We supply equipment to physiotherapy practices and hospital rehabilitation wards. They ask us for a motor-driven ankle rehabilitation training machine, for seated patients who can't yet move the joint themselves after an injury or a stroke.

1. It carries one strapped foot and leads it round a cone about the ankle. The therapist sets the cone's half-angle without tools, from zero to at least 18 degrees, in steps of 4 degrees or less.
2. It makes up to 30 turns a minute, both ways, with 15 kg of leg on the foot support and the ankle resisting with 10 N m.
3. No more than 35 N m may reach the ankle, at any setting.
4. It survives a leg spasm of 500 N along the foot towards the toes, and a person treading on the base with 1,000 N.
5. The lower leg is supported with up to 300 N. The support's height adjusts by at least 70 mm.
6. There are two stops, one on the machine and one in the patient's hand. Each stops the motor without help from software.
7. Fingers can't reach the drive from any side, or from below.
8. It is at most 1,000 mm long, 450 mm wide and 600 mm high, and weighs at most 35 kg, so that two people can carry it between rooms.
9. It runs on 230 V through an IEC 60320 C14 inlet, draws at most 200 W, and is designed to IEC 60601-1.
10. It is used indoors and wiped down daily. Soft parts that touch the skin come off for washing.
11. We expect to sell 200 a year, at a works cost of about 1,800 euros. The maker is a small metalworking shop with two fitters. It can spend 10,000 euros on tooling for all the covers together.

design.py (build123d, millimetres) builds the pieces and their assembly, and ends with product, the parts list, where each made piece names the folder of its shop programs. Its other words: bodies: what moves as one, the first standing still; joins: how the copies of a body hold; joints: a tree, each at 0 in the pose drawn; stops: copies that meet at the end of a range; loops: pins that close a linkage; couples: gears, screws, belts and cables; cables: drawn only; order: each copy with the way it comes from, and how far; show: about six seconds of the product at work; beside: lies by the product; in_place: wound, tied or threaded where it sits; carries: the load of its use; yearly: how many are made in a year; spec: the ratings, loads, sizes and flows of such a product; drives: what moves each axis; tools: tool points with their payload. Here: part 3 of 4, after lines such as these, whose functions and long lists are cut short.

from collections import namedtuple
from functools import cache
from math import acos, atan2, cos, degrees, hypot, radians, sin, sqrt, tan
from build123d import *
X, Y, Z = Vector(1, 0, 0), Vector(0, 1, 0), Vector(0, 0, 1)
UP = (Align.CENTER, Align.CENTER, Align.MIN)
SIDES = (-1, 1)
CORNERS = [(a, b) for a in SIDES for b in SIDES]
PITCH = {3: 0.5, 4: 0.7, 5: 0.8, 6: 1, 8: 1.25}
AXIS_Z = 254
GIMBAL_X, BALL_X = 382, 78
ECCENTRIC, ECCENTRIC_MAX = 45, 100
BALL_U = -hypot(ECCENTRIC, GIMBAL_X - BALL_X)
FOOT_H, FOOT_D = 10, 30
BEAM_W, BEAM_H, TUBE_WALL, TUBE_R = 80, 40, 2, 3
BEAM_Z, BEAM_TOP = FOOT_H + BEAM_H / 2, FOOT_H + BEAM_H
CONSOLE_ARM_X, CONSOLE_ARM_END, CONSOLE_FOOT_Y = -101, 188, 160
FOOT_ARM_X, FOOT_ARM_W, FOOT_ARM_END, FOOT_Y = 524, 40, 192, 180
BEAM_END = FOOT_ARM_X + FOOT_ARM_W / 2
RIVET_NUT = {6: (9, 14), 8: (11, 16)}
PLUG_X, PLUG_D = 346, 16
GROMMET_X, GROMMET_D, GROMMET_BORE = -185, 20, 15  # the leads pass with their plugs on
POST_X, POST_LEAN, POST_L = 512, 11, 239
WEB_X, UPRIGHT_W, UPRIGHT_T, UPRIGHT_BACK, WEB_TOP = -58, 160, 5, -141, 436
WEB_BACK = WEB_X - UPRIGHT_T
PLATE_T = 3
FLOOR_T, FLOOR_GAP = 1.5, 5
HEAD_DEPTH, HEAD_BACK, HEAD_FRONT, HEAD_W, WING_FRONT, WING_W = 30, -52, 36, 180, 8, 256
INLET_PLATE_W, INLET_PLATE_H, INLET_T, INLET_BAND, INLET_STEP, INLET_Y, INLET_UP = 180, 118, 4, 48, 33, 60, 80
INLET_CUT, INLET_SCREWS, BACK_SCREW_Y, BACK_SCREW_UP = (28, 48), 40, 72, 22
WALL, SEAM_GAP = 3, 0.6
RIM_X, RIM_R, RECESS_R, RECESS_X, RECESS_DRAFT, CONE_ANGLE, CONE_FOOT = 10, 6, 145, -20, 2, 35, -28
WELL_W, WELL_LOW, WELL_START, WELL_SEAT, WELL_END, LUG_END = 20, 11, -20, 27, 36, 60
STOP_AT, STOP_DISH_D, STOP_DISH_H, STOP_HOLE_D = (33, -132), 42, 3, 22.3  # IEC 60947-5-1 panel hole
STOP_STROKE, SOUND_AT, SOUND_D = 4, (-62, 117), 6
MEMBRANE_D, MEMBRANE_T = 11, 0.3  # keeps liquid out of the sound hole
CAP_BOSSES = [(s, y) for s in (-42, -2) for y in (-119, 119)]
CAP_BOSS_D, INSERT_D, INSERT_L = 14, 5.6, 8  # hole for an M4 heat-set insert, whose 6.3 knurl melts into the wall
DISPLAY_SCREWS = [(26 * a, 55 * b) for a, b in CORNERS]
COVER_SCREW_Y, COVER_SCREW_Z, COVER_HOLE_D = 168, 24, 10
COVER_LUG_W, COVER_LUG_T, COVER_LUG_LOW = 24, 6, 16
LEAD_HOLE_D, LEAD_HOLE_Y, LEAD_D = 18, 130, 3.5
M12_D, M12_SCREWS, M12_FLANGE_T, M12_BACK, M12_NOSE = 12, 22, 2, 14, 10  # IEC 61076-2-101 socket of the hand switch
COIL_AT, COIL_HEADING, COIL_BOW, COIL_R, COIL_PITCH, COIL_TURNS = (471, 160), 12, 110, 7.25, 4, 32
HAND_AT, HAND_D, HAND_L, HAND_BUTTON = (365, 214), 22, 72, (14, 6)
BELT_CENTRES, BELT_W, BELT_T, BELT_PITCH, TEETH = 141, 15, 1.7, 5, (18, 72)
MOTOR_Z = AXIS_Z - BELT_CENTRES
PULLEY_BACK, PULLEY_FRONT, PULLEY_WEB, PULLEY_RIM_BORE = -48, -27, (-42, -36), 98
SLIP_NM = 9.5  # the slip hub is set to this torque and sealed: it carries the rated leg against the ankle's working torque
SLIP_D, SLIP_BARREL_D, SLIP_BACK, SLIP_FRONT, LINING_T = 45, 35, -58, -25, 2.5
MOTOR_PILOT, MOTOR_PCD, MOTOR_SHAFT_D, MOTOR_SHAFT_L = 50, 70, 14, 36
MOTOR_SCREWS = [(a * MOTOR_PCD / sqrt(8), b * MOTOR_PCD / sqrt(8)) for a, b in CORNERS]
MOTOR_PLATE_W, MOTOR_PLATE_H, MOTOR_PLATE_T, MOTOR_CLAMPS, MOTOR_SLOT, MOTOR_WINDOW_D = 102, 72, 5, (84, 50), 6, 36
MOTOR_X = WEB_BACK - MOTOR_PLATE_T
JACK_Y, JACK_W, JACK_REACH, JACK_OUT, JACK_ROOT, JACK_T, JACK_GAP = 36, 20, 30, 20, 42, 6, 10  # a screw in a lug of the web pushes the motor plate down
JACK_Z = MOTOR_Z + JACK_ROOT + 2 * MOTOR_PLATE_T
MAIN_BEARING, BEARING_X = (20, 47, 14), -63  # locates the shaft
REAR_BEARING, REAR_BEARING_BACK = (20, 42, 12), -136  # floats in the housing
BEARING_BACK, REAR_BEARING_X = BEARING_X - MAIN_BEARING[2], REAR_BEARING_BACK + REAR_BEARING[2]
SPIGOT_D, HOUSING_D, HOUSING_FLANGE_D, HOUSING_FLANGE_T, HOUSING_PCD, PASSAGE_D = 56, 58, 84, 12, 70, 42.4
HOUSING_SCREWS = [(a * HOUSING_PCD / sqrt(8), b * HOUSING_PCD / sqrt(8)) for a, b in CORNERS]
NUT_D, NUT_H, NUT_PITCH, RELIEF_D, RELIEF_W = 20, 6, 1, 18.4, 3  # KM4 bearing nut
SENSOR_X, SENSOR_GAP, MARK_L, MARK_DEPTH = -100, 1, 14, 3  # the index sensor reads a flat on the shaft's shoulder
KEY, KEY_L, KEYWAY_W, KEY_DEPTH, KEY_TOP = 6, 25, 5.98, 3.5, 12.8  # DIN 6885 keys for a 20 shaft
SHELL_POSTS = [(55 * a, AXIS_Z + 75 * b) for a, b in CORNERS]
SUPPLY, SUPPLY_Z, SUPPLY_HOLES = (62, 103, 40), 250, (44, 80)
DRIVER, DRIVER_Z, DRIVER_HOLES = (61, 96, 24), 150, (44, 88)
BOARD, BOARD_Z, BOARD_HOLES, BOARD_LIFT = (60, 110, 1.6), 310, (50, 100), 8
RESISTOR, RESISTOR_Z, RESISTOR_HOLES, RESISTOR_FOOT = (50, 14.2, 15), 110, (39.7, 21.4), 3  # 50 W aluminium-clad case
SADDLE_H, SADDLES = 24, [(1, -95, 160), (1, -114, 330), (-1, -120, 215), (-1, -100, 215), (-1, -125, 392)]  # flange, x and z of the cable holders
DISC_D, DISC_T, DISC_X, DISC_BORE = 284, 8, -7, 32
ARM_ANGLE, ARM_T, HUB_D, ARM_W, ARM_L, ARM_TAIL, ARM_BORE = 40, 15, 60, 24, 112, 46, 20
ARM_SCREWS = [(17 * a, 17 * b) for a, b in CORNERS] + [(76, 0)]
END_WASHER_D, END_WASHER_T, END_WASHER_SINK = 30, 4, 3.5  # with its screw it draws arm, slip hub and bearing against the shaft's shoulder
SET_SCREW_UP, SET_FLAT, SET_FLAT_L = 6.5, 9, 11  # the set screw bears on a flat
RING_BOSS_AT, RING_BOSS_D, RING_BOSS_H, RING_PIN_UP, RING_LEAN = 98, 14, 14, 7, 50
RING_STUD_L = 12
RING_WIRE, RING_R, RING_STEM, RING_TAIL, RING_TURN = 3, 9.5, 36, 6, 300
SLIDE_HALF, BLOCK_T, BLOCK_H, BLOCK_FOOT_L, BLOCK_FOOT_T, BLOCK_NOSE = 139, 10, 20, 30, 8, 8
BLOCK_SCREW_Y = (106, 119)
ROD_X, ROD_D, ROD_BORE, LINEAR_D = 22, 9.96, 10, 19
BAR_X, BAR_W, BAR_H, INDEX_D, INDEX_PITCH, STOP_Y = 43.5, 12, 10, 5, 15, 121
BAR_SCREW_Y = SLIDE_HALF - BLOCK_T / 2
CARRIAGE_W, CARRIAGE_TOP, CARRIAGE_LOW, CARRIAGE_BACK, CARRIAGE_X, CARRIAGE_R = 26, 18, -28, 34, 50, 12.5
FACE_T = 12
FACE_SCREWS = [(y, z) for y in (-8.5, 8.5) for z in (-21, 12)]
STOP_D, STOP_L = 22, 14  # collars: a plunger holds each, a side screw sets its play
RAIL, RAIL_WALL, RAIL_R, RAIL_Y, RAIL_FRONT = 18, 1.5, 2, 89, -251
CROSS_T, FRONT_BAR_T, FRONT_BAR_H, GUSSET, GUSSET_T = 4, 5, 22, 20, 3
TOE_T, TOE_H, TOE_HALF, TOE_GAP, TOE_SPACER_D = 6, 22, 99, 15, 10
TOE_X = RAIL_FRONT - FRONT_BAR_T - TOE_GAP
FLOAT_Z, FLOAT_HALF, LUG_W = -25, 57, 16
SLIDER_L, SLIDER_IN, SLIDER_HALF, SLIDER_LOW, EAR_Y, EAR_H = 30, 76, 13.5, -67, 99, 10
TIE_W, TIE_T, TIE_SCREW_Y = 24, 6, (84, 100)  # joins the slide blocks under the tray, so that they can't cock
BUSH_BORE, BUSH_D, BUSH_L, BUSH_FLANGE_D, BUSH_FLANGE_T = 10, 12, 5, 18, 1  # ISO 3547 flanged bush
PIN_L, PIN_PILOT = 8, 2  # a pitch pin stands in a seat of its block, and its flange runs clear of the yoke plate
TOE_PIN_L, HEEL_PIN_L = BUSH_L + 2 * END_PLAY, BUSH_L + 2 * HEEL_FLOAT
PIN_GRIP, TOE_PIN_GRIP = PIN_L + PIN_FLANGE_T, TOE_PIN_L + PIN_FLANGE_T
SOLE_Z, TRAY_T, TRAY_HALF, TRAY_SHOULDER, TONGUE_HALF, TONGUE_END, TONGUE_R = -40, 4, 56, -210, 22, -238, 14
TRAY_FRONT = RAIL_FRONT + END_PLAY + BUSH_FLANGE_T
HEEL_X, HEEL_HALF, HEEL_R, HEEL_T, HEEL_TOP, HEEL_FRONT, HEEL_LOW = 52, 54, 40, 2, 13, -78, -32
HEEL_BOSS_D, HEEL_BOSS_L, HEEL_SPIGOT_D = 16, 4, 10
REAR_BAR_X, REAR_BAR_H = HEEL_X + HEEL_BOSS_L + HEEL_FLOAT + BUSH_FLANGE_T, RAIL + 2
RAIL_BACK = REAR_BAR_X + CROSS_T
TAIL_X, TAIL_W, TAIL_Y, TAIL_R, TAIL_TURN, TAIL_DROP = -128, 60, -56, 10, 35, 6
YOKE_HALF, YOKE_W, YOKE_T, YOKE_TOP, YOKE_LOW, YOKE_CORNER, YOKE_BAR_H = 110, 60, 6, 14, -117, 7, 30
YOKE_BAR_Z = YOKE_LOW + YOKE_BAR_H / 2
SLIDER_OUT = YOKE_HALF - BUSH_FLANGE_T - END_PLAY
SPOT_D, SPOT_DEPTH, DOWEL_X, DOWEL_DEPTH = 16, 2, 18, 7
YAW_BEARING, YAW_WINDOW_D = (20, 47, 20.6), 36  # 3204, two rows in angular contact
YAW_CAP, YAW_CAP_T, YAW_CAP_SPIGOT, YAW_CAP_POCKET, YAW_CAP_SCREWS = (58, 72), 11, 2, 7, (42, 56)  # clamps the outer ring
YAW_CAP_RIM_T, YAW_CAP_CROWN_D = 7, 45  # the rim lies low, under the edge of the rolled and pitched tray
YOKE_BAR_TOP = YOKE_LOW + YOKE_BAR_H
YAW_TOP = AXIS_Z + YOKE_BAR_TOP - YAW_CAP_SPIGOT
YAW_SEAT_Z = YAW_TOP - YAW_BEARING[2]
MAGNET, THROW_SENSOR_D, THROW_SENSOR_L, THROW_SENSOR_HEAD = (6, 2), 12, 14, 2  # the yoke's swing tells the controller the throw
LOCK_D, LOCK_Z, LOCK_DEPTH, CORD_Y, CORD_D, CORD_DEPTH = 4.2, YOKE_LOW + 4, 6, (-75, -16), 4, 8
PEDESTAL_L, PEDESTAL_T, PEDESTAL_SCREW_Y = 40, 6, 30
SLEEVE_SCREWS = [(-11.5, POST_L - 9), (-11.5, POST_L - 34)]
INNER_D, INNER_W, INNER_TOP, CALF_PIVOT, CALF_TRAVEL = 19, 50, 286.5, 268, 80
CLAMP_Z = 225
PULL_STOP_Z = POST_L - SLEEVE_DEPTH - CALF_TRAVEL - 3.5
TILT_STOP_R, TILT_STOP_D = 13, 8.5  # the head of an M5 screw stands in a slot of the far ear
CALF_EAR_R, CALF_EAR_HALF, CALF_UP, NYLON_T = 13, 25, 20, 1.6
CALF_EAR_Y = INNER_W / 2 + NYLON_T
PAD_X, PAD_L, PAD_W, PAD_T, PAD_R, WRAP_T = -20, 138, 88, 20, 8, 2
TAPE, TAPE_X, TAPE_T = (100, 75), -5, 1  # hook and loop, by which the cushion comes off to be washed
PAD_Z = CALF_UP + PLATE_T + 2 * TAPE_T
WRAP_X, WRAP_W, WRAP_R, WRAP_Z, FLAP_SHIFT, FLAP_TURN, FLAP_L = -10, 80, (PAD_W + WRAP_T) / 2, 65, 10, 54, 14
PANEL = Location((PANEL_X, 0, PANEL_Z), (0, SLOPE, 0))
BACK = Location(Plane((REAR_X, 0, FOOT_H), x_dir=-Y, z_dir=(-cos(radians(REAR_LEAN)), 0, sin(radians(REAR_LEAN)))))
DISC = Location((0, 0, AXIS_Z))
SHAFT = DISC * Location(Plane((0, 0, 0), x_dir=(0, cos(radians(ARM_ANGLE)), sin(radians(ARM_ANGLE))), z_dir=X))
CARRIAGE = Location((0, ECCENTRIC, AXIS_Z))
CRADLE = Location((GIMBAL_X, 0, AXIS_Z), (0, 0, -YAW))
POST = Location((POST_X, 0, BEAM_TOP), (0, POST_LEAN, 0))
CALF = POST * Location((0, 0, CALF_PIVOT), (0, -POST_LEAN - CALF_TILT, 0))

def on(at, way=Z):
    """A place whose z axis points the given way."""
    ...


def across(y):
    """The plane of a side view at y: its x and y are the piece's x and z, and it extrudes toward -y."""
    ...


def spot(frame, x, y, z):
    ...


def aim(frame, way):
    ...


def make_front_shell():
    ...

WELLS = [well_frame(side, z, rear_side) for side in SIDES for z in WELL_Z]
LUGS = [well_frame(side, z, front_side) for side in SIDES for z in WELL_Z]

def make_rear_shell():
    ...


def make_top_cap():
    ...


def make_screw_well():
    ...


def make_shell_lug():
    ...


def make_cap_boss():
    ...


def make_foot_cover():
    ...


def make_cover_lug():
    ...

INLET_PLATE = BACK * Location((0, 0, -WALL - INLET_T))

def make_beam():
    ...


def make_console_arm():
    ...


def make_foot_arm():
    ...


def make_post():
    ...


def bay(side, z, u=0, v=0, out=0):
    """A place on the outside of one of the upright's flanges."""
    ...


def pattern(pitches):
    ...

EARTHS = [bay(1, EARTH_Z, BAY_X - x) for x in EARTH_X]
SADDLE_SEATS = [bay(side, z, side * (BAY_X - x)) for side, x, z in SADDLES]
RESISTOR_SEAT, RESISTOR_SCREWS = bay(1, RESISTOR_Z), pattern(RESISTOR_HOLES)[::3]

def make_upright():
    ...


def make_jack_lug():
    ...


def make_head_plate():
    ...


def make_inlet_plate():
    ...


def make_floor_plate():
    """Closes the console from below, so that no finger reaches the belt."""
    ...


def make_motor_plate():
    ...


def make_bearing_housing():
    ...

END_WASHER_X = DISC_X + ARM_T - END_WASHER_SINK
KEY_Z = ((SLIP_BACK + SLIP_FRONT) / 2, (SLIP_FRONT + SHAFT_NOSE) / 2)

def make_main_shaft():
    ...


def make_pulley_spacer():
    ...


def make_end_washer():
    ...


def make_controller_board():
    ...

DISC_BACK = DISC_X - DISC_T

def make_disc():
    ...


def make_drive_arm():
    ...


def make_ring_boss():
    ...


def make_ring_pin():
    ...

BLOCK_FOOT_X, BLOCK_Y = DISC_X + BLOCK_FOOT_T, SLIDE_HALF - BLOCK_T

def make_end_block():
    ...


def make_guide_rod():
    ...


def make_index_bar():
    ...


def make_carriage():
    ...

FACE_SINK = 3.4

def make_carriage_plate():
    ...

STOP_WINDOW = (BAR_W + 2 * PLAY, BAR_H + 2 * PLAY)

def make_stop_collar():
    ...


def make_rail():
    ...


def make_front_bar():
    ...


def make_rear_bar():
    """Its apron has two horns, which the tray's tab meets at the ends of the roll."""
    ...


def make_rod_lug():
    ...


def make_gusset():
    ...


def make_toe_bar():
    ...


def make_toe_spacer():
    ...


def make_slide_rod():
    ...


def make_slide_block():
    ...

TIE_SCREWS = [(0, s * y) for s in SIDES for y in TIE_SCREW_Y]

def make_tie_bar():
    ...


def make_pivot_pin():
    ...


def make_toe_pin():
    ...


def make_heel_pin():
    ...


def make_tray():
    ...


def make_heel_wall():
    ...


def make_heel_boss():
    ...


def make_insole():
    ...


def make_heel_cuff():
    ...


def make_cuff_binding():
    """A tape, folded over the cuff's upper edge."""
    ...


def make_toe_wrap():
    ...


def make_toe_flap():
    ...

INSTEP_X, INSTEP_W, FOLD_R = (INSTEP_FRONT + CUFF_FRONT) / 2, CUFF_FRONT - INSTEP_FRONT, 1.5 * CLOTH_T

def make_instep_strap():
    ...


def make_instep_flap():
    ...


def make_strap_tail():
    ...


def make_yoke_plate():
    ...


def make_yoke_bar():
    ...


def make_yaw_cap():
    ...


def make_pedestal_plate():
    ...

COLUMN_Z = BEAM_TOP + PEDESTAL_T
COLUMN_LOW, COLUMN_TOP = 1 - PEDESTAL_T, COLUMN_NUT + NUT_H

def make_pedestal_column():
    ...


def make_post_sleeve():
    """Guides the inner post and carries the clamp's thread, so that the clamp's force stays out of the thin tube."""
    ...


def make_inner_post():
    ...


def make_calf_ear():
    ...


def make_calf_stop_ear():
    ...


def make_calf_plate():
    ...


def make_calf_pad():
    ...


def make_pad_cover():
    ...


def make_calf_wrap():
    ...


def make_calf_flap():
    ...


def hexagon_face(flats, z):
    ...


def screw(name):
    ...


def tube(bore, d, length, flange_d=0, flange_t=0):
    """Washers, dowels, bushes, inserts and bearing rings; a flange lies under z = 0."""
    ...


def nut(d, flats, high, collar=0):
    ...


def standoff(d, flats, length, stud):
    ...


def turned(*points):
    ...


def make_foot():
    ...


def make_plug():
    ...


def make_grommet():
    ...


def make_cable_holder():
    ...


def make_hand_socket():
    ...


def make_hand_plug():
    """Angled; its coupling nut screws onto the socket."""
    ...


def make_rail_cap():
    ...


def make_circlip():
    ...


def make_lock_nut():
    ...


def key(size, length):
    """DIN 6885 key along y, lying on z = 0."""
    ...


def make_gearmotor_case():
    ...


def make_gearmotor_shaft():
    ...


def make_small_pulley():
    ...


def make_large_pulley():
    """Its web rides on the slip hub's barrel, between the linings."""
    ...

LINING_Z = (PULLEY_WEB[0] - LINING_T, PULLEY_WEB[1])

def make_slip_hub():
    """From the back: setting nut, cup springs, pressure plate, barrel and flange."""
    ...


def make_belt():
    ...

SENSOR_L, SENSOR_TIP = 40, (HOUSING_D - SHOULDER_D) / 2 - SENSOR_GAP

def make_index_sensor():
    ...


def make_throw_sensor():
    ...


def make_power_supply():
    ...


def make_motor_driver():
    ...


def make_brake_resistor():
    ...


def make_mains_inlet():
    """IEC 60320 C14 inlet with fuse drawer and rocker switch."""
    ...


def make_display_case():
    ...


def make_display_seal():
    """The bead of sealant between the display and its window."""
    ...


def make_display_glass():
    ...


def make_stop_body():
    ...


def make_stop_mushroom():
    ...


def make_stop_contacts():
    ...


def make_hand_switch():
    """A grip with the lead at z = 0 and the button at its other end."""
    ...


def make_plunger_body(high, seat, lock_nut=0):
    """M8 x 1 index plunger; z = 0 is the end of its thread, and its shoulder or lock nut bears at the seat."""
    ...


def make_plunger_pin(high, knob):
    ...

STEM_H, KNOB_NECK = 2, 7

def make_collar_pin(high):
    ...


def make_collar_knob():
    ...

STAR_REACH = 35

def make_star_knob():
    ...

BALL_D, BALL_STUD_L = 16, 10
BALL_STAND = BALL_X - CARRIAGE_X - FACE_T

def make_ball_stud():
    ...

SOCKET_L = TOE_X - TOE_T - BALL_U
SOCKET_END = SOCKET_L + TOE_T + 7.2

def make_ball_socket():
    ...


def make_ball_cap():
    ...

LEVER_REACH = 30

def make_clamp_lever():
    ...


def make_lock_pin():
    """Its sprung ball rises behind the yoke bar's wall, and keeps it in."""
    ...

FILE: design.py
def make_tape():
    with BuildPart() as tape:
        Box(*TAPE, TAPE_T, align=UP)
    return tape.part


def make_hex_key():
    with BuildPart() as part:
        with BuildLine() as path:
            FilletPolyline((0, 0, -52), (0, 0, 0), (0, 18, 0), radius=4)
        sweep(hexagon_face(4, -52), path=path.line)
    return part.part


# ---- Places

AXLE = DISC * Location(Plane.YZ)
MOTOR = Location((0, 0, MOTOR_Z)) * Location(Plane.YZ)
HALF_TURNS = [Rot(0, 0, 180), Rot(0, 0, 0)]
FEET = [(x, s * y, FOOT_H) for x, y in ((CONSOLE_ARM_X, CONSOLE_FOOT_Y), (FOOT_ARM_X, FOOT_Y)) for s in SIDES]
JACK = Location((WEB_BACK, JACK_Y, JACK_Z + JACK_GAP))
INDEX_SENSOR = on((SENSOR_X, 0, AXIS_Z + HOUSING_D / 2))
KEY_BED = SHAFT * Location(Plane.YZ.offset(MAIN_BEARING[0] / 2 - KEY_DEPTH))
STOP = PANEL * Pos(*STOP_AT, -STOP_DISH_H)
COVER_LUGS = [Location(Plane((FOOT_ARM_X - FOOT_ARM_W / 2, s * COVER_SCREW_Y, COVER_SCREW_Z), x_dir=-Y, z_dir=-X)) for s in SIDES]
RING_BOSS = SHAFT * Location(Plane((RING_BOSS_AT, ARM_W / 2, DISC_X + ARM_T / 2), x_dir=(sin(radians(RING_LEAN)), 0, cos(radians(RING_LEAN))), z_dir=Y))
PLUNGER_Z, STOP_PLUNGER_H, INDEX_PLUNGER_H = BAR_H / 2 + 0.5, 20, 29
STOP_PLUNGER_SEAT, INDEX_PLUNGER_SEAT = STOP_D / 2 - PLUNGER_Z, CARRIAGE_TOP - PLUNGER_Z
CARRIAGE_FACE = CARRIAGE * Location(Plane.YZ.offset(CARRIAGE_X))
LONG_BEARING_L, SHORT_BEARING_L, SEAL_T = 55, 29, 1
YAW_SEAT_AT, YAW_CAP_AT = CRADLE * Pos(0, 0, YAW_SEAT_Z - AXIS_Z), CRADLE * Pos(0, 0, YOKE_BAR_TOP)
THROW_SENSOR = Location((GIMBAL_X, 0, COLUMN_Z + COLUMN_TOP))
YOKE_SIDES = [CRADLE * turn * Location(Plane((0, YOKE_HALF, 0), x_dir=-X, z_dir=Y)) for turn in HALF_TURNS]
PITCH_PINS = [CRADLE * on((0, s * (SLIDER_OUT - PIN_PILOT), 0), s * Y) for s in SIDES]
TOE_PIN, HEEL_PIN = (CRADLE * on((x, 0, 0), X) for x in (RAIL_FRONT, HEEL_X + HEEL_BOSS_L))
HAND_SOCKET = Location(Plane.YZ.offset(BEAM_END)) * Pos(LEAD_HOLE_Y, BEAM_Z)
HAND = on((*HAND_AT, HAND_D / 2), -Y)
LOCK_PIN = CRADLE * Location(Plane((34, CORD_Y[0], -226), x_dir=Y, z_dir=-X))
HEX_KEY = CRADLE * on((40, 2, -151), Vector(-17, -5, 47))
WASHER_T = {4: 0.8, 5: 1, 6: 1.6, 8: 1.6}
PLUGS = {"supply": (-16, 42), "display": (12, 33), "stop": (24, 11), "index": (-8, 15), "hand": (-8, 3), "throw": (-8, -8), "signals": (6, -44), "driver": (-16, -42)}  # sockets on the board


def washer(d, outer=0):
    return tube({4: 4.3, 5: 5.3, 6: 6.4, 8: 8.4}[d], outer or 2 * d, WASHER_T[d])


def flanged_bush():
    return tube(BUSH_BORE, BUSH_D, BUSH_L - BUSH_FLANGE_T, BUSH_FLANGE_D, BUSH_FLANGE_T)


@cache
def insert():
    return turned((2, 0), (INSERT_D / 2, 0), (INSERT_D / 2, -INSERT_L), (2, -INSERT_L))


def copies(shape, places):
    return [place * shape for place in places]


if __name__ == "__main__":
    assembly = Compound(children=[
        Pos(0, 0, BEAM_Z) * make_beam(),  # Beam-1
        *copies(make_console_arm(), [Pos(CONSOLE_ARM_X, 0, BEAM_Z) * turn for turn in HALF_TURNS]),  # Console arm
        *copies(make_foot_arm(), [Pos(FOOT_ARM_X, 0, BEAM_Z) * turn for turn in HALF_TURNS]),  # Foot arm
        POST * make_post(),  # Post-1
        Location() * make_upright(),  # Upright-1
        JACK * make_jack_lug(),  # Jack lug-1
        PANEL * Pos(0, 0, -HEAD_DEPTH - PLATE_T) * make_head_plate(),  # Head plate-1
        INLET_PLATE * make_inlet_plate(),  # Inlet plate-1
        Pos(0, 0, FOOT_H - FLOOR_T) * make_floor_plate(),  # Floor plate-1
        *copies(tube(6, *RIVET_NUT[6]), [on((GIMBAL_X, s * PEDESTAL_SCREW_Y, BEAM_TOP), -Z) for s in SIDES]),  # Beam rivet nut
        *copies(tube(8, *RIVET_NUT[8]), [Pos(at) for at in FEET]),  # Foot rivet nut
        *copies(make_foot(), [Pos(at) for at in FEET]),  # Foot
        Pos(PLUG_X, 0, BEAM_TOP) * make_plug(),  # Beam plug-1
        *copies(make_grommet(), [Pos(GROMMET_X, 0, BEAM_TOP), on((FOOT_ARM_X, BEAM_W / 2 - TUBE_WALL, BEAM_Z), -Y)]),  # Beam grommet
        HAND_SOCKET * make_hand_socket(),  # Hand socket-1
        *copies(screw("TAPPING 2.9x6.5"), [HAND_SOCKET * Pos(s * M12_SCREWS / 2, 0, M12_FLANGE_T) for s in SIDES]),  # Socket screw

        bay(1, SUPPLY_Z) * make_power_supply(),  # Power supply-1
        *copies(screw("ISO4762 M3x8"), [bay(1, SUPPLY_Z) * on((*at, -UPRIGHT_T), -Z) for at in pattern(SUPPLY_HOLES)]),  # Supply screw
        RESISTOR_SEAT * make_brake_resistor(),  # Brake resistor-1
        *copies(screw("ISO4762 M3x8"), [RESISTOR_SEAT * Pos(*at, RESISTOR_FOOT) for at in RESISTOR_SCREWS]),  # Resistor screw
        *copies(washer(4, 9), EARTHS),  # Earth terminal
        *copies(screw("ISO4762 M4x6"), [seat * Pos(0, 0, WASHER_T[4]) for seat in EARTHS]),  # Earth screw
        *copies(make_cable_holder(), SADDLE_SEATS),  # Cable holder
        bay(-1, DRIVER_Z) * make_motor_driver(),  # Motor driver-1
        *copies(screw("ISO4762 M3x8"), [bay(-1, DRIVER_Z, *at, 3) for at in pattern(DRIVER_HOLES)]),  # Driver screw
        *copies(standoff(3, 5.5, BOARD_LIFT, 6), [bay(-1, BOARD_Z, *at) for at in pattern(BOARD_HOLES)]),  # Board standoff
        bay(-1, BOARD_Z, out=BOARD_LIFT) * make_controller_board(),  # Controller board-1
        *copies(screw("ISO4762 M3x6"), [bay(-1, BOARD_Z, *at, BOARD_LIFT + BOARD[2]) for at in pattern(BOARD_HOLES)]),  # Board screw
        BACK * Pos(-INLET_Y, INLET_UP, -WALL) * make_mains_inlet(),  # Mains inlet-1
        *copies(screw("ISO7380 M3x8"), [BACK * Pos(s * INLET_SCREWS / 2 - INLET_Y, INLET_UP, 0) for s in SIDES]),  # Inlet screw

        AXLE * make_bearing_housing(),  # Bearing housing-1
        *copies(screw("ISO4762 M6x16"), [AXLE * Pos(*at, WEB_X) for at in HOUSING_SCREWS]),  # Housing screw
        AXLE * Pos(0, 0, BEARING_BACK) * tube(29.2, *MAIN_BEARING[1:]),  # Main bearing outer-1
        AXLE * Pos(0, 0, BEARING_BACK) * tube(MAIN_BEARING[0], 28.6, MAIN_BEARING[2]),  # Main bearing inner-1
        AXLE * Pos(0, 0, REAR_BEARING_BACK) * tube(27.6, *REAR_BEARING[1:]),  # Rear bearing outer-1
        AXLE * Pos(0, 0, REAR_BEARING_BACK) * tube(REAR_BEARING[0], 27, REAR_BEARING[2]),  # Rear bearing inner-1
        AXLE * Pos(0, 0, BEARING_X) * make_circlip(),  # Circlip-1
        SHAFT * Pos(0, 0, BEARING_X) * make_pulley_spacer(),  # Pulley spacer-1
        SHAFT * make_main_shaft(),  # Main shaft-1
        SHAFT * on((0, 0, REAR_BEARING_BACK), -Z) * make_lock_nut(),  # Lock nut-1
        KEY_BED * Pos(0, KEY_Z[0]) * key(KEY, KEY_L),  # Pulley key-1
        KEY_BED * Pos(0, KEY_Z[1]) * key(KEY, KEY_L),  # Arm key-1
        SHAFT * make_slip_hub(),  # Slip hub-1
        *copies(tube(SLIP_BARREL_D, SLIP_D, LINING_T), [SHAFT * Pos(0, 0, z) for z in LINING_Z]),  # Slip lining
        SHAFT * make_large_pulley(),  # Large pulley-1
        INDEX_SENSOR * make_index_sensor(),  # Index sensor-1
        MOTOR * Pos(0, 0, MOTOR_X) * make_motor_plate(),  # Motor plate-1
        MOTOR * Pos(0, 0, MOTOR_X) * make_gearmotor_case(),  # Gearmotor case-1
        MOTOR * Pos(0, 0, MOTOR_X) * make_gearmotor_shaft(),  # Gearmotor shaft-1
        *copies(screw("ISO10642 M5x16"), [MOTOR * Pos(*at, WEB_BACK) for at in MOTOR_SCREWS]),  # Motor screw
        *copies(washer(5), [MOTOR * on((*at, MOTOR_X), -Z) for at in pattern(MOTOR_CLAMPS)]),  # Motor washer
        *copies(screw("ISO4762 M5x12"), [MOTOR * on((*at, MOTOR_X - WASHER_T[5]), -Z) for at in pattern(MOTOR_CLAMPS)]),  # Motor plate screw
        JACK * Pos(-JACK_OUT, 0, 20 - JACK_GAP) * screw("ISO4762 M5x20"),  # Jack screw-1
        MOTOR * make_small_pulley(),  # Small pulley-1
        MOTOR * on((-MOTOR_SHAFT_D / 2 - 5, 0, PULLEY_BACK - 4), -X) * screw("ISO4026 M4x5"),  # Pulley set screw-1
        AXLE * Pos(0, 0, (PULLEY_BACK + PULLEY_FRONT) / 2) * make_belt(),  # Belt-1

        *copies(standoff(5, 8, RECESS_X - WALL - WEB_X, 6), [on((WEB_X, *at), X) for at in SHELL_POSTS]),  # Shell standoff
        Location() * make_front_shell(),  # Front shell-1
        *copies(screw("ISO7380 M5x10"), [on((RECESS_X, *at), X) for at in SHELL_POSTS]),  # Front shell screw
        *copies(make_shell_lug(), LUGS),  # Shell lug
        *copies(insert(), [lug * on((WELL_END, 0, 0), -X) for lug in LUGS]),  # Lug insert
        Location() * make_rear_shell(),  # Rear shell-1
        *copies(make_screw_well(), WELLS),  # Screw well
        *copies(screw("ISO4762 M4x16"), [well * on((WELL_SEAT, 0, 0), -X) for well in WELLS]),  # Well screw
        *copies(screw("ISO7380 M4x8"), [BACK * Pos(s * BACK_SCREW_Y, BACK_SCREW_UP, 0) for s in SIDES]),  # Back screw
        PANEL * make_top_cap(),  # Top cap-1
        *copies(make_cap_boss(), [PANEL * Pos(*at, -HEAD_DEPTH) for at in CAP_BOSSES]),  # Cap boss
        *copies(insert(), [PANEL * on((*at, -HEAD_DEPTH), -Z) for at in CAP_BOSSES]),  # Cap insert
        *copies(screw("ISO4762 M4x10"), [PANEL * on((*at, -HEAD_DEPTH - PLATE_T), -Z) for at in CAP_BOSSES]),  # Cap screw
        PANEL * make_display_case(),  # Display case-1
        PANEL * make_display_glass(),  # Display glass-1
        PANEL * make_display_seal(),  # Display seal-1
        PANEL * on((*SOUND_AT, -WALL), -Z) * tube(0, MEMBRANE_D, MEMBRANE_T),  # Sound membrane-1
        *copies(screw("ISO4762 M4x10"), [PANEL * on((*at, -HEAD_DEPTH - PLATE_T), -Z) for at in DISPLAY_SCREWS]),  # Display screw
        STOP * make_stop_body(),  # Stop body-1
        STOP * make_stop_mushroom(),  # Stop mushroom-1

        STOP * Pos(0, 0, -WALL) * make_stop_contacts(),  # Stop contacts-1
        Location() * make_foot_cover(),  # Foot cover-1
        *copies(make_cover_lug(), COVER_LUGS),  # Cover lug
        *copies(screw("TAPPING 4.2x13"), [lug * Pos(0, 0, COVER_LUG_T) for lug in COVER_LUGS]),  # Cover screw
        HAND * make_hand_switch(),  # Hand switch-1
        HAND * Pos(0, 0, HAND_L - 2) * tube(0, *HAND_BUTTON),  # Hand switch button-1
        HAND_SOCKET * make_hand_plug(),  # Hand plug-1

        SHAFT * Pos(0, 0, DISC_BACK) * make_disc(),  # Disc-1
        SHAFT * Pos(0, 0, DISC_X) * make_drive_arm(),  # Drive arm-1
        *copies(screw("ISO10642 M5x16"), [SHAFT * on((*at, DISC_BACK), -Z) for at in ARM_SCREWS]),  # Arm screw
        SHAFT * Pos(0, 0, END_WASHER_X) * make_end_washer(),  # End washer-1
        SHAFT * Pos(0, 0, END_WASHER_X + END_WASHER_T) * screw("ISO10642 M6x20"),  # End screw-1
        SHAFT * on((0, SET_FLAT + 20, DISC_X + SET_SCREW_UP), Y) * screw("ISO4026 M8x20"),  # Arm set screw-1
        RING_BOSS * make_ring_boss(),  # Ring boss-1
        RING_BOSS * Pos(0, 0, RING_PIN_UP) * make_ring_pin(),  # Ring pin-1
        RING_BOSS * Pos(0, 0, RING_PIN_UP + RING_WIRE / 2 + 6) * screw("ISO7380 M5x6"),  # Ring screw-1
        *copies(make_end_block(), [DISC * Rot(turn, 0, 0) * Pos(0, BLOCK_Y, 0) for turn in (180, 0)]),  # End block
        *copies(screw("ISO10642 M5x16"), [DISC * on((BLOCK_FOOT_X, s * y, 0), X) for s in SIDES for y in BLOCK_SCREW_Y]),  # Block screw
        DISC * on((ROD_X, 0, 0), Y) * make_guide_rod(),  # Guide rod-1
        *copies(washer(6), [DISC * on((ROD_X, s * SLIDE_HALF, 0), s * Y) for s in SIDES]),  # Guide rod washer
        *copies(screw("ISO4762 M6x12"), [DISC * on((ROD_X, s * (SLIDE_HALF + WASHER_T[6]), 0), s * Y) for s in SIDES]),  # Guide rod screw
        DISC * Pos(BAR_X, 0, 0) * make_index_bar(),  # Index bar-1
        *copies(screw("ISO4762 M5x20"), [DISC * on((BAR_X + BAR_W / 2, s * BAR_SCREW_Y, 0), X) for s in SIDES]),  # Index bar screw
        *copies(make_stop_collar(), [DISC * Location(Plane((BAR_X, s * STOP_Y, 0), x_dir=X, z_dir=-Y)) for s in SIDES]),  # Stop collar
        *copies(screw("ISO4762 M4x6"), [DISC * on((BAR_X + STOP_WINDOW[0] / 2 + 6, s * STOP_Y, 0), X) for s in SIDES]),  # Collar screw
        *copies(make_plunger_body(STOP_PLUNGER_H, STOP_PLUNGER_SEAT), [DISC * Pos(BAR_X, s * STOP_Y, PLUNGER_Z) for s in SIDES]),  # Collar plunger
        *copies(make_collar_pin(STOP_PLUNGER_H), [DISC * Pos(BAR_X, s * STOP_Y, PLUNGER_Z) for s in SIDES]),  # Collar plunger pin
        *copies(make_collar_knob(), [DISC * Pos(BAR_X, s * STOP_Y, PLUNGER_Z + STOP_PLUNGER_H + STEM_H) for s in SIDES]),  # Collar plunger knob
        CARRIAGE * make_carriage(),  # Carriage-1
        CARRIAGE * on((ROD_X, SEAL_T - LONG_BEARING_L / 2, 0), Y) * tube(ROD_BORE, LINEAR_D, LONG_BEARING_L - 2 * SEAL_T),  # Carriage bearing-1
        *copies(tube(ROD_BORE, LINEAR_D - 1, SEAL_T), [CARRIAGE * on((ROD_X, s * (LONG_BEARING_L / 2 - SEAL_T), 0), s * Y) for s in SIDES]),  # Carriage bearing seal
        CARRIAGE_FACE * make_carriage_plate(),  # Carriage plate-1
        *copies(screw("ISO4762 M3x16"), [CARRIAGE_FACE * Pos(*at, FACE_T - FACE_SINK) for at in FACE_SCREWS]),  # Carriage screw
        CARRIAGE * Pos(BAR_X, 0, PLUNGER_Z) * make_plunger_body(INDEX_PLUNGER_H, INDEX_PLUNGER_SEAT, 4),  # Index plunger-1
        CARRIAGE * Pos(BAR_X, 0, PLUNGER_Z) * make_plunger_pin(INDEX_PLUNGER_H, 15),  # Index plunger pin-1
        CARRIAGE * on((BAR_X, 0, -BAR_H / 2), -Z) * make_star_knob(),  # Star knob-1
        CARRIAGE * on((BALL_X, 0, 0), X) * make_ball_stud(),  # Ball stud-1
        CRADLE * on((BALL_U, 0, 0), X) * make_ball_socket(),  # Ball socket-1
        CRADLE * on((BALL_U, 0, 0), X) * make_ball_cap(),  # Ball cap-1
        CRADLE * on((TOE_X, 0, 0), X) * nut(8, 13, 6.8),  # Ball nut-1

        Pos(GIMBAL_X, 0, BEAM_TOP) * make_pedestal_plate(),  # Pedestal plate-1
        Pos(GIMBAL_X, 0, COLUMN_Z) * make_pedestal_column(),  # Pedestal column-1
        *copies(screw("ISO4762 M6x16"), [Pos(GIMBAL_X, s * PEDESTAL_SCREW_Y, COLUMN_Z) for s in SIDES]),  # Pedestal screw
        THROW_SENSOR * make_throw_sensor(),  # Throw sensor-1
        YAW_SEAT_AT * tube(YAW_BEARING[0], 28.6, YAW_BEARING[2]),  # Yaw bearing inner-1
        YAW_SEAT_AT * tube(29.2, *YAW_BEARING[1:]),  # Yaw bearing outer-1
        Pos(GIMBAL_X, 0, YAW_TOP) * make_lock_nut(),  # Yaw nut-1
        YAW_CAP_AT * make_yaw_cap(),  # Yaw cap-1
        YAW_CAP_AT * Pos(0, 0, YAW_CAP_POCKET) * tube(0, *MAGNET),  # Throw magnet-1
        *copies(screw("ISO10642 M5x16"), [YAW_CAP_AT * Pos(*at, YAW_CAP_RIM_T) for at in pattern(YAW_CAP_SCREWS)]),  # Yaw screw
        CRADLE * Pos(0, 0, YOKE_LOW) * make_yoke_bar(),  # Yoke bar-1
        *copies(make_yoke_plate(), YOKE_SIDES),  # Yoke plate
        *copies(tube(0, 5, 10), [side * Pos(s * DOWEL_X, YOKE_BAR_Z, -DOWEL_DEPTH) for side in YOKE_SIDES for s in SIDES]),  # Yoke dowel
        *copies(screw("ISO4762 M6x20"), [side * Pos(0, YOKE_BAR_Z, YOKE_T - SPOT_DEPTH) for side in YOKE_SIDES]),  # Yoke screw
        *copies(flanged_bush(), YOKE_SIDES),  # Pitch bush
        LOCK_PIN * make_lock_pin(),  # Lock pin-1
        HEX_KEY * make_hex_key(),  # Hex key-1
        *copies(make_slide_block(), [CRADLE * turn * Location(Plane.YZ) for turn in HALF_TURNS]),  # Slide block
        *copies(tube(ROD_BORE, LINEAR_D, SHORT_BEARING_L), [CRADLE * on((-SHORT_BEARING_L / 2, s * RAIL_Y, FLOAT_Z), X) for s in SIDES]),  # Slide bearing
        CRADLE * Pos(0, 0, SLIDER_LOW - TIE_T) * make_tie_bar(),  # Tie bar-1
        *copies(screw("ISO7380 M5x16"), [CRADLE * on((*at, SLIDER_LOW - TIE_T), -Z) for at in TIE_SCREWS]),  # Tie screw
        *copies(make_pivot_pin(), [pin * on((0, 0, PIN_GRIP), -Z) for pin in PITCH_PINS]),  # Pivot pin
        *copies(screw("ISO4762 M5x16"), [pin * Pos(0, 0, PIN_GRIP) for pin in PITCH_PINS]),  # Pitch screw
        TOE_PIN * on((0, 0, TOE_PIN_GRIP), -Z) * make_toe_pin(),  # Toe pin-1
        TOE_PIN * Pos(0, 0, TOE_PIN_GRIP) * screw("ISO4762 M5x12"),  # Roll screw-1
        HEEL_PIN * make_heel_pin(),  # Heel pin-1
        HEEL_PIN * Pos(0, 0, HEEL_PIN_L) * screw("ISO4762 M5x16"),  # Heel screw-1
        *copies(flanged_bush(), [CRADLE * on((x, 0, 0), X) for x in (TRAY_FRONT, REAR_BAR_X)]),  # Roll bush

        *copies(make_rail(), [CRADLE * Pos(RAIL_FRONT, s * RAIL_Y, 0) for s in SIDES]),  # Rail
        CRADLE * Location(Plane.YZ.offset(RAIL_FRONT - FRONT_BAR_T)) * make_front_bar(),  # Front bar-1
        CRADLE * Location(Plane.YZ.offset(REAR_BAR_X)) * make_rear_bar(),  # Rear bar-1
        *copies(make_rod_lug(), [CRADLE * Location(Plane.YZ.offset(x)) * Pos(s * RAIL_Y, FLOAT_Z) for s in SIDES for x in (-FLOAT_HALF - CROSS_T, FLOAT_HALF)]),  # Rod lug
        *copies(make_gusset(), [CRADLE * Pos(x, 0, 0) * end * Rot(turn, 0, 0) * Pos(0, RAIL / 2 - RAIL_Y, -GUSSET_T / 2) for x, end in zip((REAR_BAR_X, RAIL_FRONT), HALF_TURNS) for turn in (0, 180)]),  # Gusset
        *copies(make_rail_cap(), [CRADLE * on((RAIL_BACK, s * RAIL_Y, 0), X) for s in SIDES]),  # Rail cap
        *copies(make_slide_rod(), [CRADLE * on((0, s * RAIL_Y, FLOAT_Z), X) for s in SIDES]),  # Slide rod
        *copies(screw("ISO4762 M5x12"), [CRADLE * on((a * (FLOAT_HALF + CROSS_T), s * RAIL_Y, FLOAT_Z), a * X) for a, s in CORNERS]),  # Slide rod screw
        *copies(make_toe_spacer(), [CRADLE * on((TOE_X, s * RAIL_Y, 0), X) for s in SIDES]),  # Toe spacer
        CRADLE * Location(Plane.YZ.offset(TOE_X - TOE_T)) * make_toe_bar(),  # Toe bar-1
        *copies(screw("ISO7380 M5x30"), [CRADLE * on((TOE_X - TOE_T, s * RAIL_Y, 0), -X) for s in SIDES]),  # Toe screw
        CRADLE * make_tray(),  # Tray-1
        CRADLE * make_heel_wall(),  # Heel wall-1
        CRADLE * on((HEEL_X, 0, 0), -X) * make_heel_boss(),  # Heel boss-1
        CRADLE * Pos(0, 0, SOLE_Z) * make_insole(),  # Insole-1
        CRADLE * make_heel_cuff(),  # Heel cuff-1
        CRADLE * make_cuff_binding(),  # Cuff binding-1
        CRADLE * Pos(INSTEP_X, 0, 0) * make_instep_strap(),  # Instep strap-1
        CRADLE * Pos(INSTEP_X, 0, 0) * make_instep_flap(),  # Instep flap-1
        CRADLE * make_toe_wrap(),  # Toe wrap-1
        CRADLE * make_toe_flap(),  # Toe flap-1
        CRADLE * Pos(TAIL_X, 0, 0) * make_strap_tail(),  # Strap tail-1

        POST * Pos(0, 0, POST_L) * make_post_sleeve(),  # Post sleeve-1
        *copies(screw("ISO7380 M3x8"), [POST * on((x, -BEAM_W / 2, z), -Y) for x, z in SLEEVE_SCREWS]),  # Sleeve screw
        POST * Location(Plane((INNER_D / 2, 0, CLAMP_Z), x_dir=-Z, z_dir=X)) * make_clamp_lever(),  # Clamp lever-1
        POST * make_inner_post(),  # Inner post-1
        POST * on((0, -INNER_W / 2, PULL_STOP_Z), -Y) * screw("ISO4762 M4x8"),  # Pull stop screw-1
        POST * on((0, INNER_W / 2, CALF_PIVOT + TILT_STOP_R), Y) * screw("ISO4762 M5x12"),  # Tilt stop screw-1
        *copies(washer(8), [CALF * on((0, s * INNER_W / 2, 0), s * Y) for s in SIDES]),  # Friction washer
        CALF * Location(across(-CALF_EAR_Y)) * make_calf_ear(),  # Calf ear-1
        CALF * Location(across(CALF_EAR_Y + PLATE_T)) * make_calf_stop_ear(),  # Calf stop ear-1
        CALF * on((0, -CALF_EAR_Y - PLATE_T, 0), -Y) * washer(8),  # Calf washer-1
        CALF * on((0, -CALF_EAR_Y - PLATE_T - WASHER_T[8], 0), -Y) * screw("ISO4762 M8x70"),  # Calf bolt-1
        CALF * on((0, CALF_EAR_Y + PLATE_T, 0), Y) * nut(8, 13, 6.8, 2.4),  # Calf nut-1
        CALF * Pos(0, 0, CALF_UP) * make_calf_plate(),  # Calf plate-1
        CALF * Pos(TAPE_X, 0, PAD_Z - 2 * TAPE_T) * make_tape(),  # Hook tape-1
        CALF * Pos(TAPE_X, 0, PAD_Z - TAPE_T) * make_tape(),  # Loop tape-1
        CALF * Pos(PAD_X, 0, PAD_Z) * make_calf_pad(),  # Calf pad-1
        CALF * Pos(PAD_X, 0, PAD_Z) * make_pad_cover(),  # Pad cover-1
        CALF * Pos(WRAP_X, 0, PAD_Z) * make_calf_wrap(),  # Calf wrap-1
        CALF * Pos(WRAP_X + FLAP_SHIFT, 0, PAD_Z) * make_calf_flap(),  # Calf flap-1
    ])


# ---- The product

def n(name, *numbers):
    """Names of copies."""
    return [f"{name}-{k}" for k in numbers or (1,)]


def one(*names):
    return [f"{name}-1" for name in names]


def two(*names):
    return [f"{name}-{k}" for name in names for k in (1, 2)]


def four(*names):
    return [f"{name}-{k}" for name in names for k in (1, 2, 3, 4)]


def made(material, finish, *names, **more):
    return {name: {"folder": name.lower().replace(" ", "_"), "material": material, "finish": finish, **more} for name in names}


def standard(size, *names, finish="blackened steel"):
    return {name: {"bought": size, "finish": finish} for name in names}


def bought(what, material, finish, grams, *threads, **more):
    return {"bought": what, "material": material, "finish": finish, "grams": grams, **({"threads": list(threads)} if threads else {}), **more}


def thread(male, d, z0, z1, at=(0, 0), pitch=0):
    return {"male": male, "d": d, "pitch": pitch or PITCH[d], "from": [*at, z0], "to": [*at, z1]}


def put(names, way=Z, travel=40, frame=Location()):
    return {"put": names, "from": aim(frame, way), "travel": travel}


def both(name, way=Y, travel=40, frame=Location()):
    """The near copy, then the far one, each from its own side."""
    return [put(n(name, k), s * way, travel, frame) for k, s in zip((1, 2), SIDES)]


def joint(name, kind, on_body, moves, frame, at, axis, limits=None, **more):
    return {"name": name, "type": kind, "on": on_body, "moves": moves, "at": spot(frame, *at), "axis": aim(frame, axis), **({"range": limits} if limits else {}), **more}


def cable(d, finish, *points, body="frame"):
    """A cable through the given points; each direction follows from its neighbours."""
    points = [Vector(point) for point in points]
    legs = [(b - a).normalized() for a, b in zip(points, points[1:])]
    ways = [legs[0], *((a + b).normalized() for a, b in zip(legs, legs[1:])), legs[-1]]
    return {"d": d, "finish": finish, "through": [[body, point, way] for point, way in zip(points, ways)]}


def coil():
    """Four points on each turn of the coiled lead."""
    centre, step = Location((*COIL_AT, COIL_R + LEAD_D / 2), (0, 0, COIL_HEADING)) * Pos(-COIL_BOW, 0, 0), degrees(COIL_PITCH / COIL_BOW) / 4
    return [spot(centre * Rot(0, 0, k * step) * Pos(COIL_BOW, 0, 0) * Rot(0, -90 * k, 0), 0, 0, COIL_R) for k in range(4 * COIL_TURNS + 1)]


def knot(frame, r, z, quarters):
    """A tether goes round a tool's shank, and its end is tucked in against it."""
    return [*(spot(frame * Rot(0, 0, 90 * k), r + CORD_D / 2, 0, z + k * CORD_D / 4) for k in range(quarters)), spot(frame, 0, 0, z + quarters * CORD_D / 4)]


def held(k):
    """The eye of a cable holder."""
    return spot(SADDLE_SEATS[k], 0, 0, SADDLE_H)


def from_board(plug):
    """A lead leaves its socket square to the board."""
    return [bay(-1, BOARD_Z, *PLUGS[plug], BOARD_LIFT + BOARD[2] + out).position for out in (0, 22)]


STEEL, ALLOY = "mild steel S235", "aluminium 6061-T6"
BLACK, GREY, SKIN, CLOTH = "#1c1c20 paint", "#a6a8b2 paint", "#484b55 plastic", "#1d1d20 fabric"
GEARMOTOR = "brushless DC gear motor 24 V 100 W, 25:1, 120 rpm"  # planetary gearhead; Hall sensors and encoder in the rear cap
DISPLAY = "touch display module 8.5 inch, 24 V 5 W, serial"
STOP_BUTTON = "emergency stop mushroom head, 22 mm, latching"
HAND_SWITCH = "patient's stop switch, latching, 2 NC 24 V 1 A, on a 1.7 m coiled lead"
BALL_JOINT = "axial ball joint M8, 16 mm ball in an acetal seat"
INDEX_PLUNGER = "spring index plunger M8x1 with rest position, GN 617.1, 5 mm pin, with lock nut"  # a quarter turn keeps it up, and the carriage runs free between the collars
COLLAR_PLUNGER = "spring index plunger M8x1, 5 mm pin, short thread, star knob"
SLIP_HUB = f"friction slip hub, set to {SLIP_NM} N m, 20 mm keyed bore, with timing pulley HTD 5M, 72 teeth"
YAW_UNIT = "double-row angular contact ball bearing 3204 2RS"
HOOK_AND_LOOP = "self-adhesive hook-and-loop fastener, pair of pads"
LONG_BEARING = "linear ball bearing LM10LUU"
DISC_RPM, MOTOR_NM, GEARHEAD, EFFICIENCY = 30, 0.32, 25, 0.8
GEARED_NM = int(MOTOR_NM * GEARHEAD * TEETH[1] / TEETH[0] * EFFICIENCY)
# The slip hub passes no more than SLIP_NM of this to the disc.
# Below that, the controller sets the driver's current limit by the throw that it measures; until it has measured it, it takes the smallest.
CONE = degrees(atan2(ECCENTRIC_MAX, GIMBAL_X - BALL_X))
FLOAT_TRAVEL = FLOAT_HALF - SLIDER_L / 2
STOP_TRAVEL = STOP_Y - STOP_L / 2 - CARRIAGE_W / 2

product = {
    "name": "Ankle rehabilitation trainer",
    "yearly": 200,
    "pieces": {
        **made(STEEL, BLACK, "Beam", "Console arm", "Foot arm", "Post", "Upright", "Jack lug", "Head plate", "Inlet plate", "Floor plate", "Motor plate"),
        **made("ABS V0", SKIN, "Front shell", "Rear shell", "Top cap", "Foot cover"),
        **made("ABS", "#2c2e34 plastic", "Screw well", "Shell lug", "Cap boss", "Cover lug"),
        **made(ALLOY, "aluminium", "Bearing housing", "End block", "Carriage", "Carriage plate", "Slide block", "Yaw cap", "Post sleeve", "Inner post"),
        **made(ALLOY, GREY, "Disc", "Yoke bar"),
        **made(ALLOY, GREY, "Drive arm", threads=[{"male": False, "d": 8, "pitch": PITCH[8], "from": [RING_BOSS_AT, y, ARM_T / 2], "to": [RING_BOSS_AT, y - RING_STUD_L - 2, ARM_T / 2]} for y in [ARM_W / 2]]),
        **made("stainless steel 303", "stainless steel", "Ring boss", threads=[thread(True, 8, -2 * PITCH[8], -RING_STUD_L)]),
        **made("steel C45", "blackened steel", "Main shaft"),
        **made("free-cutting steel 11SMnPb30", "blackened steel", "Pulley spacer", "Stop collar"),
        **made("free-cutting steel 11SMnPb30", "zinc steel", "End washer"),
        **made("stainless steel 303", "stainless steel", "Toe spacer", "Pivot pin", "Toe pin", "Heel pin"),
        **made("stainless steel 420", "stainless steel", "Ring pin", "Index bar"),
        **made("hardened shaft steel", "chrome", "Guide rod", "Slide rod"),
        **made(STEEL, GREY, "Rail", "Front bar", "Rear bar", "Rod lug", "Gusset", "Tie bar", "Tray", "Heel wall", "Heel boss", "Yoke plate",
               "Pedestal plate", "Pedestal column", "Calf ear", "Calf stop ear", "Calf plate"),
        **made("structural steel S355", GREY, "Toe bar"),
        **made("fabric", CLOTH, "Insole", "Heel cuff", "Instep strap", "Instep flap", "Toe wrap", "Toe flap", "Strap tail", "Pad cover", "Calf wrap", "Calf flap"),
        **made("foam", "#26262a foam", "Calf pad"),
        **made("FR4", "green", "Controller board"),
        **standard("ISO4762 M3x6", "Board screw"),
        **standard("ISO4762 M3x8", "Supply screw", "Resistor screw", "Driver screw"),
        **standard("ISO4762 M3x16", "Carriage screw"),
        **standard("ISO4762 M4x6", "Collar screw"),
        **standard("ISO4762 M4x6", "Earth screw", finish="zinc steel"),
        **standard("ISO4762 M4x8", "Pull stop screw"),
        **standard("ISO4762 M4x10", "Cap screw", "Display screw"),
        **standard("ISO4762 M4x16", "Well screw"),
        **standard("ISO4762 M5x20", "Index bar screw", "Jack screw"),
        **standard("ISO4762 M5x12", "Roll screw", "Slide rod screw", "Tilt stop screw", "Motor plate screw"),
        **standard("ISO4762 M5x16", "Pitch screw", "Heel screw"),
        **standard("ISO4762 M6x12", "Guide rod screw"),
        **standard("ISO4762 M6x16", "Housing screw", "Pedestal screw"),
        **standard("ISO4762 M6x20", "Yoke screw"),
        **standard("ISO4762 M8x70", "Calf bolt"),
        **standard("ISO7380 M3x8", "Inlet screw"),
        **standard("ISO7380 M3x8", "Sleeve screw", finish="stainless steel"),
        **standard("ISO7380 M4x8", "Back screw"),
        **standard("ISO7380 M5x6", "Ring screw", finish="stainless steel"),
        **standard("ISO7380 M5x10", "Front shell screw"),
        **standard("ISO7380 M5x16", "Tie screw"),
        **standard("ISO7380 M5x30", "Toe screw"),
        **standard("ISO10642 M5x16", "Arm screw", "Block screw", "Motor screw", "Yaw screw"),
        **standard("ISO10642 M6x20", "End screw", finish="zinc steel"),
        **standard("ISO4026 M4x5", "Pulley set screw"),
        **standard("ISO4026 M8x20", "Arm set screw"),
        **standard("TAPPING 2.9x6.5", "Socket screw", finish="zinc steel"),
        **standard("TAPPING 4.2x13", "Cover screw"),
        **standard("ISO4032 M8", "Ball nut"),
        **standard("ISO7040 M8", "Calf nut", finish="zinc steel"),
        **standard("ISO7089 M5", "Motor washer", finish="zinc steel"),
        **standard("ISO7089 M6", "Guide rod washer", finish="zinc steel"),
        **standard("ISO7089 M8", "Calf washer", finish="zinc steel"),
        **standard("NYLON M8", "Friction washer", finish="white plastic"),
        **standard("ISO2338 5x10", "Yoke dowel", finish="steel"),
        **standard("MAGNET 6x2", "Throw magnet", finish="nickel"),  # magnetised across its diameter
        **standard("BEARING 6204", "Main bearing outer", "Main bearing inner", finish="steel"),
        **standard("BEARING 6004", "Rear bearing outer", "Rear bearing inner", finish="steel"),
        "Yaw bearing outer": bought(YAW_UNIT, "steel", "steel", 110),
        "Yaw bearing inner": bought(YAW_UNIT, "steel", "steel", 50),
        **{name: bought("knurled heat-set insert M4x8 for a 5.6 mm hole", "brass", "brass", 1, thread(False, 4, 0, -INSERT_L)) for name in ("Lug insert", "Cap insert")},
        "Beam rivet nut": bought("rivet nut M6, knurled, flush head", "steel", "zinc steel", 3, thread(False, 6, 0, RIVET_NUT[6][1])),
        "Foot rivet nut": bought("rivet nut M8, knurled, flush head", "steel", "blackened steel", 5, thread(False, 8, 0, RIVET_NUT[8][1])),
        "Foot": bought("levelling foot 30 mm, rubber on an M8x15 stud", "steel", "black rubber", 22, thread(True, 8, 0, 15)),
        "Beam plug": bought("domed blanking plug for a 16 mm hole", "LDPE", "#77787c plastic", 1),
        "Beam grommet": bought("cable grommet for a 20 mm hole", "rubber", "black rubber", 1),
        "Hand socket": bought("flange socket M12, 4 poles, 24 V 4 A, with lead", "brass", "nickel", 14, thread(True, M12_D, M12_FLANGE_T, M12_NOSE, pitch=1)),
        "Hand plug": bought("angled plug M12, 4 poles, 24 V 4 A", "PA6", "#e6e4dc plastic", 12, thread(False, M12_D, M12_FLANGE_T + 1, M12_NOSE, pitch=1)),
        "Cable holder": bought("stand-off cable holder with M4 stud", "PA6", "white plastic", 1.2, thread(True, 4, 0, -UPRIGHT_T)),
        "Rail cap": bought("ribbed end plug for 18 x 18 tube", "LDPE", "black plastic", 2),
        "Power supply": bought("medical power supply, enclosed, 230 V to 24 V 200 W", "aluminium", "aluminium", 330, *(thread(False, 3, 0, 6, at) for at in pattern(SUPPLY_HOLES))),
        "Brake resistor": bought("braking resistor 10 ohm 50 W, aluminium clad", "aluminium", "#b08d3c paint", 35),
        "Earth terminal": bought("toothed earth ring terminal M4", "brass", "tin", 0.3),
        "Motor driver": bought("brushless motor driver 24 V 8 A with brake chopper", "aluminium", "black paint", 200),
        "Board standoff": bought("hexagon standoff M3x8, male and female", "brass", "brass", 2, thread(True, 3, 0, -6), thread(False, 3, BOARD_LIFT, BOARD_LIFT - 6)),
        "Shell standoff": bought("hexagon standoff M5x35, male and female", "steel", "zinc steel", 14, thread(True, 5, 0, -6), thread(False, 5, 35, 25)),
        "Mains inlet": bought("IEC C14 mains inlet 230 V 4 A with fuses, two-pole switch and filter", "PA6", "black plastic", 70),
        "Circlip": bought("circlip DIN 472 47x1.75", "spring steel", "blackened steel", 6, flexible=True),
        **{name: bought("bearing nut KM4 M20x1", "steel", "steel", 19, thread(False, NUT_D, 0, NUT_H, pitch=NUT_PITCH)) for name in ("Lock nut", "Yaw nut")},
        **{name: bought("parallel key DIN 6885 A 6x6x25", "steel", "steel", 7) for name in ("Pulley key", "Arm key")},
        "Slip hub": bought(SLIP_HUB, "steel", "blackened steel", 240),
        "Slip lining": bought(SLIP_HUB, "phenolic laminate", "#5a4632 plastic", 3),
        "Large pulley": bought(SLIP_HUB, "aluminium", "aluminium", 240),
        "Small pulley": bought("timing pulley HTD 5M, 18 teeth, flanged, 14 mm keyed bore", "steel", "blackened steel", 90,
                               {"male": False, "d": 4, "pitch": PITCH[4], "from": [-12.5, 0, PULLEY_BACK - 4], "to": [-MOTOR_SHAFT_D / 2, 0, PULLEY_BACK - 4]}),
        "Belt": bought("high-torque timing belt HTD 520-5M-15", "rubber", "black rubber", 30),
        "Index sensor": bought("inductive proximity sensor M8x1, 24 V NPN, with lock nut", "brass", "nickel", 18, thread(True, 8, 0, -SENSOR_TIP, pitch=1)),
        "Gearmotor case": bought(GEARMOTOR, "steel", "black paint", 2200, *(thread(False, 5, 0, -12, at) for at in MOTOR_SCREWS)),
        "Gearmotor shaft": bought(GEARMOTOR, "steel", "steel", 100),
        "Throw sensor": bought("Hall angle sensor M12x1, 5 V 10 mA, analogue output", "brass", "nickel", 12, thread(True, THROW_SENSOR_D, 0, -THROW_SENSOR_L, pitch=1)),
        "Display case": bought(DISPLAY, "ABS", "#303033 plastic", 480, *(thread(False, 4, -HEAD_DEPTH, 9 - HEAD_DEPTH, at) for at in DISPLAY_SCREWS)),
        "Display glass": bought(DISPLAY, "glass", "#b4b3b6 paint", 100),
        "Display seal": bought("MS polymer sealant", "rubber", "black rubber", 3),
        "Sound membrane": bought("self-adhesive waterproof vent membrane, 11 mm", "PET", "black plastic", 0.1),
        "Stop body": bought(STOP_BUTTON, "PA6", "#f0b81e plastic", 12, thread(True, 22, 0, -14, pitch=1.5)),
        "Stop mushroom": bought(STOP_BUTTON, "PA6", "#d8232e plastic", 8),
        "Stop contacts": bought("contact block 2 NC 24 V 3 A with M22 ring nut", "PA6", "black plastic", 25, thread(False, 22, 0, -12, pitch=1.5)),
        "Hand switch": bought(HAND_SWITCH, "ABS", "#e6e4dc plastic", 40),
        "Hand switch button": bought(HAND_SWITCH, "ABS", "#d8232e plastic", 1),
        "Collar plunger": bought(COLLAR_PLUNGER, "steel", "blackened steel", 8, thread(True, 8, 0, STOP_PLUNGER_SEAT, pitch=1)),
        "Collar plunger pin": bought(COLLAR_PLUNGER, "steel", "steel", 4),
        "Collar plunger knob": bought(COLLAR_PLUNGER, "PA6", "black plastic", 3),
        "Index plunger": bought(INDEX_PLUNGER, "stainless steel", "stainless steel", 10, thread(True, 8, 0, INDEX_PLUNGER_SEAT, pitch=1)),
        "Index plunger pin": bought(INDEX_PLUNGER, "steel", "black plastic", 8),
        "Carriage bearing": bought(LONG_BEARING, "steel", "steel", 60),
        "Carriage bearing seal": bought(LONG_BEARING, "rubber", "black rubber", 0.3),
        "Slide bearing": bought("linear ball bearing LM10UU", "steel", "steel", 30),
        "Star knob": bought("star knob 32 mm with M6x35 stud", "steel", "black plastic", 22, thread(True, 6, 0, STAR_REACH)),
        "Ball stud": bought(BALL_JOINT, "steel", "steel", 26, thread(True, 8, -BALL_STAND, -BALL_STAND - BALL_STUD_L)),
        "Ball socket": bought(BALL_JOINT, "steel", "zinc steel", 42, thread(True, 8, SOCKET_L, SOCKET_END)),
        "Ball cap": bought(BALL_JOINT, "acetal (POM)", "black plastic", 2),
        "Cuff binding": bought("binding tape 20 mm, polyester", "fabric", "#2a2a2e fabric", 3),
        **{name: bought(HOOK_AND_LOOP, "fabric", CLOTH, 4) for name in ("Hook tape", "Loop tape")},
        "Pitch bush": bought("flanged polymer plain bush 10x12x5", "acetal (POM)", "#55565a plastic", 0.5),
        "Roll bush": bought("flanged polymer plain bush 10x12x5", "acetal (POM)", "#55565a plastic", 0.5),
        "Lock pin": bought("ball detent pin 4x20 with a neck for its cord, hardened, 15 N to pull", "stainless steel", "stainless steel", 4),
        "Hex key": bought("short hexagon key 4 mm", "steel", "blackened steel", 7),
        "Clamp lever": bought("adjustable clamp lever with M8x30 stud", "zinc", "black paint", 95, thread(True, 8, 0, LEVER_REACH)),
    },
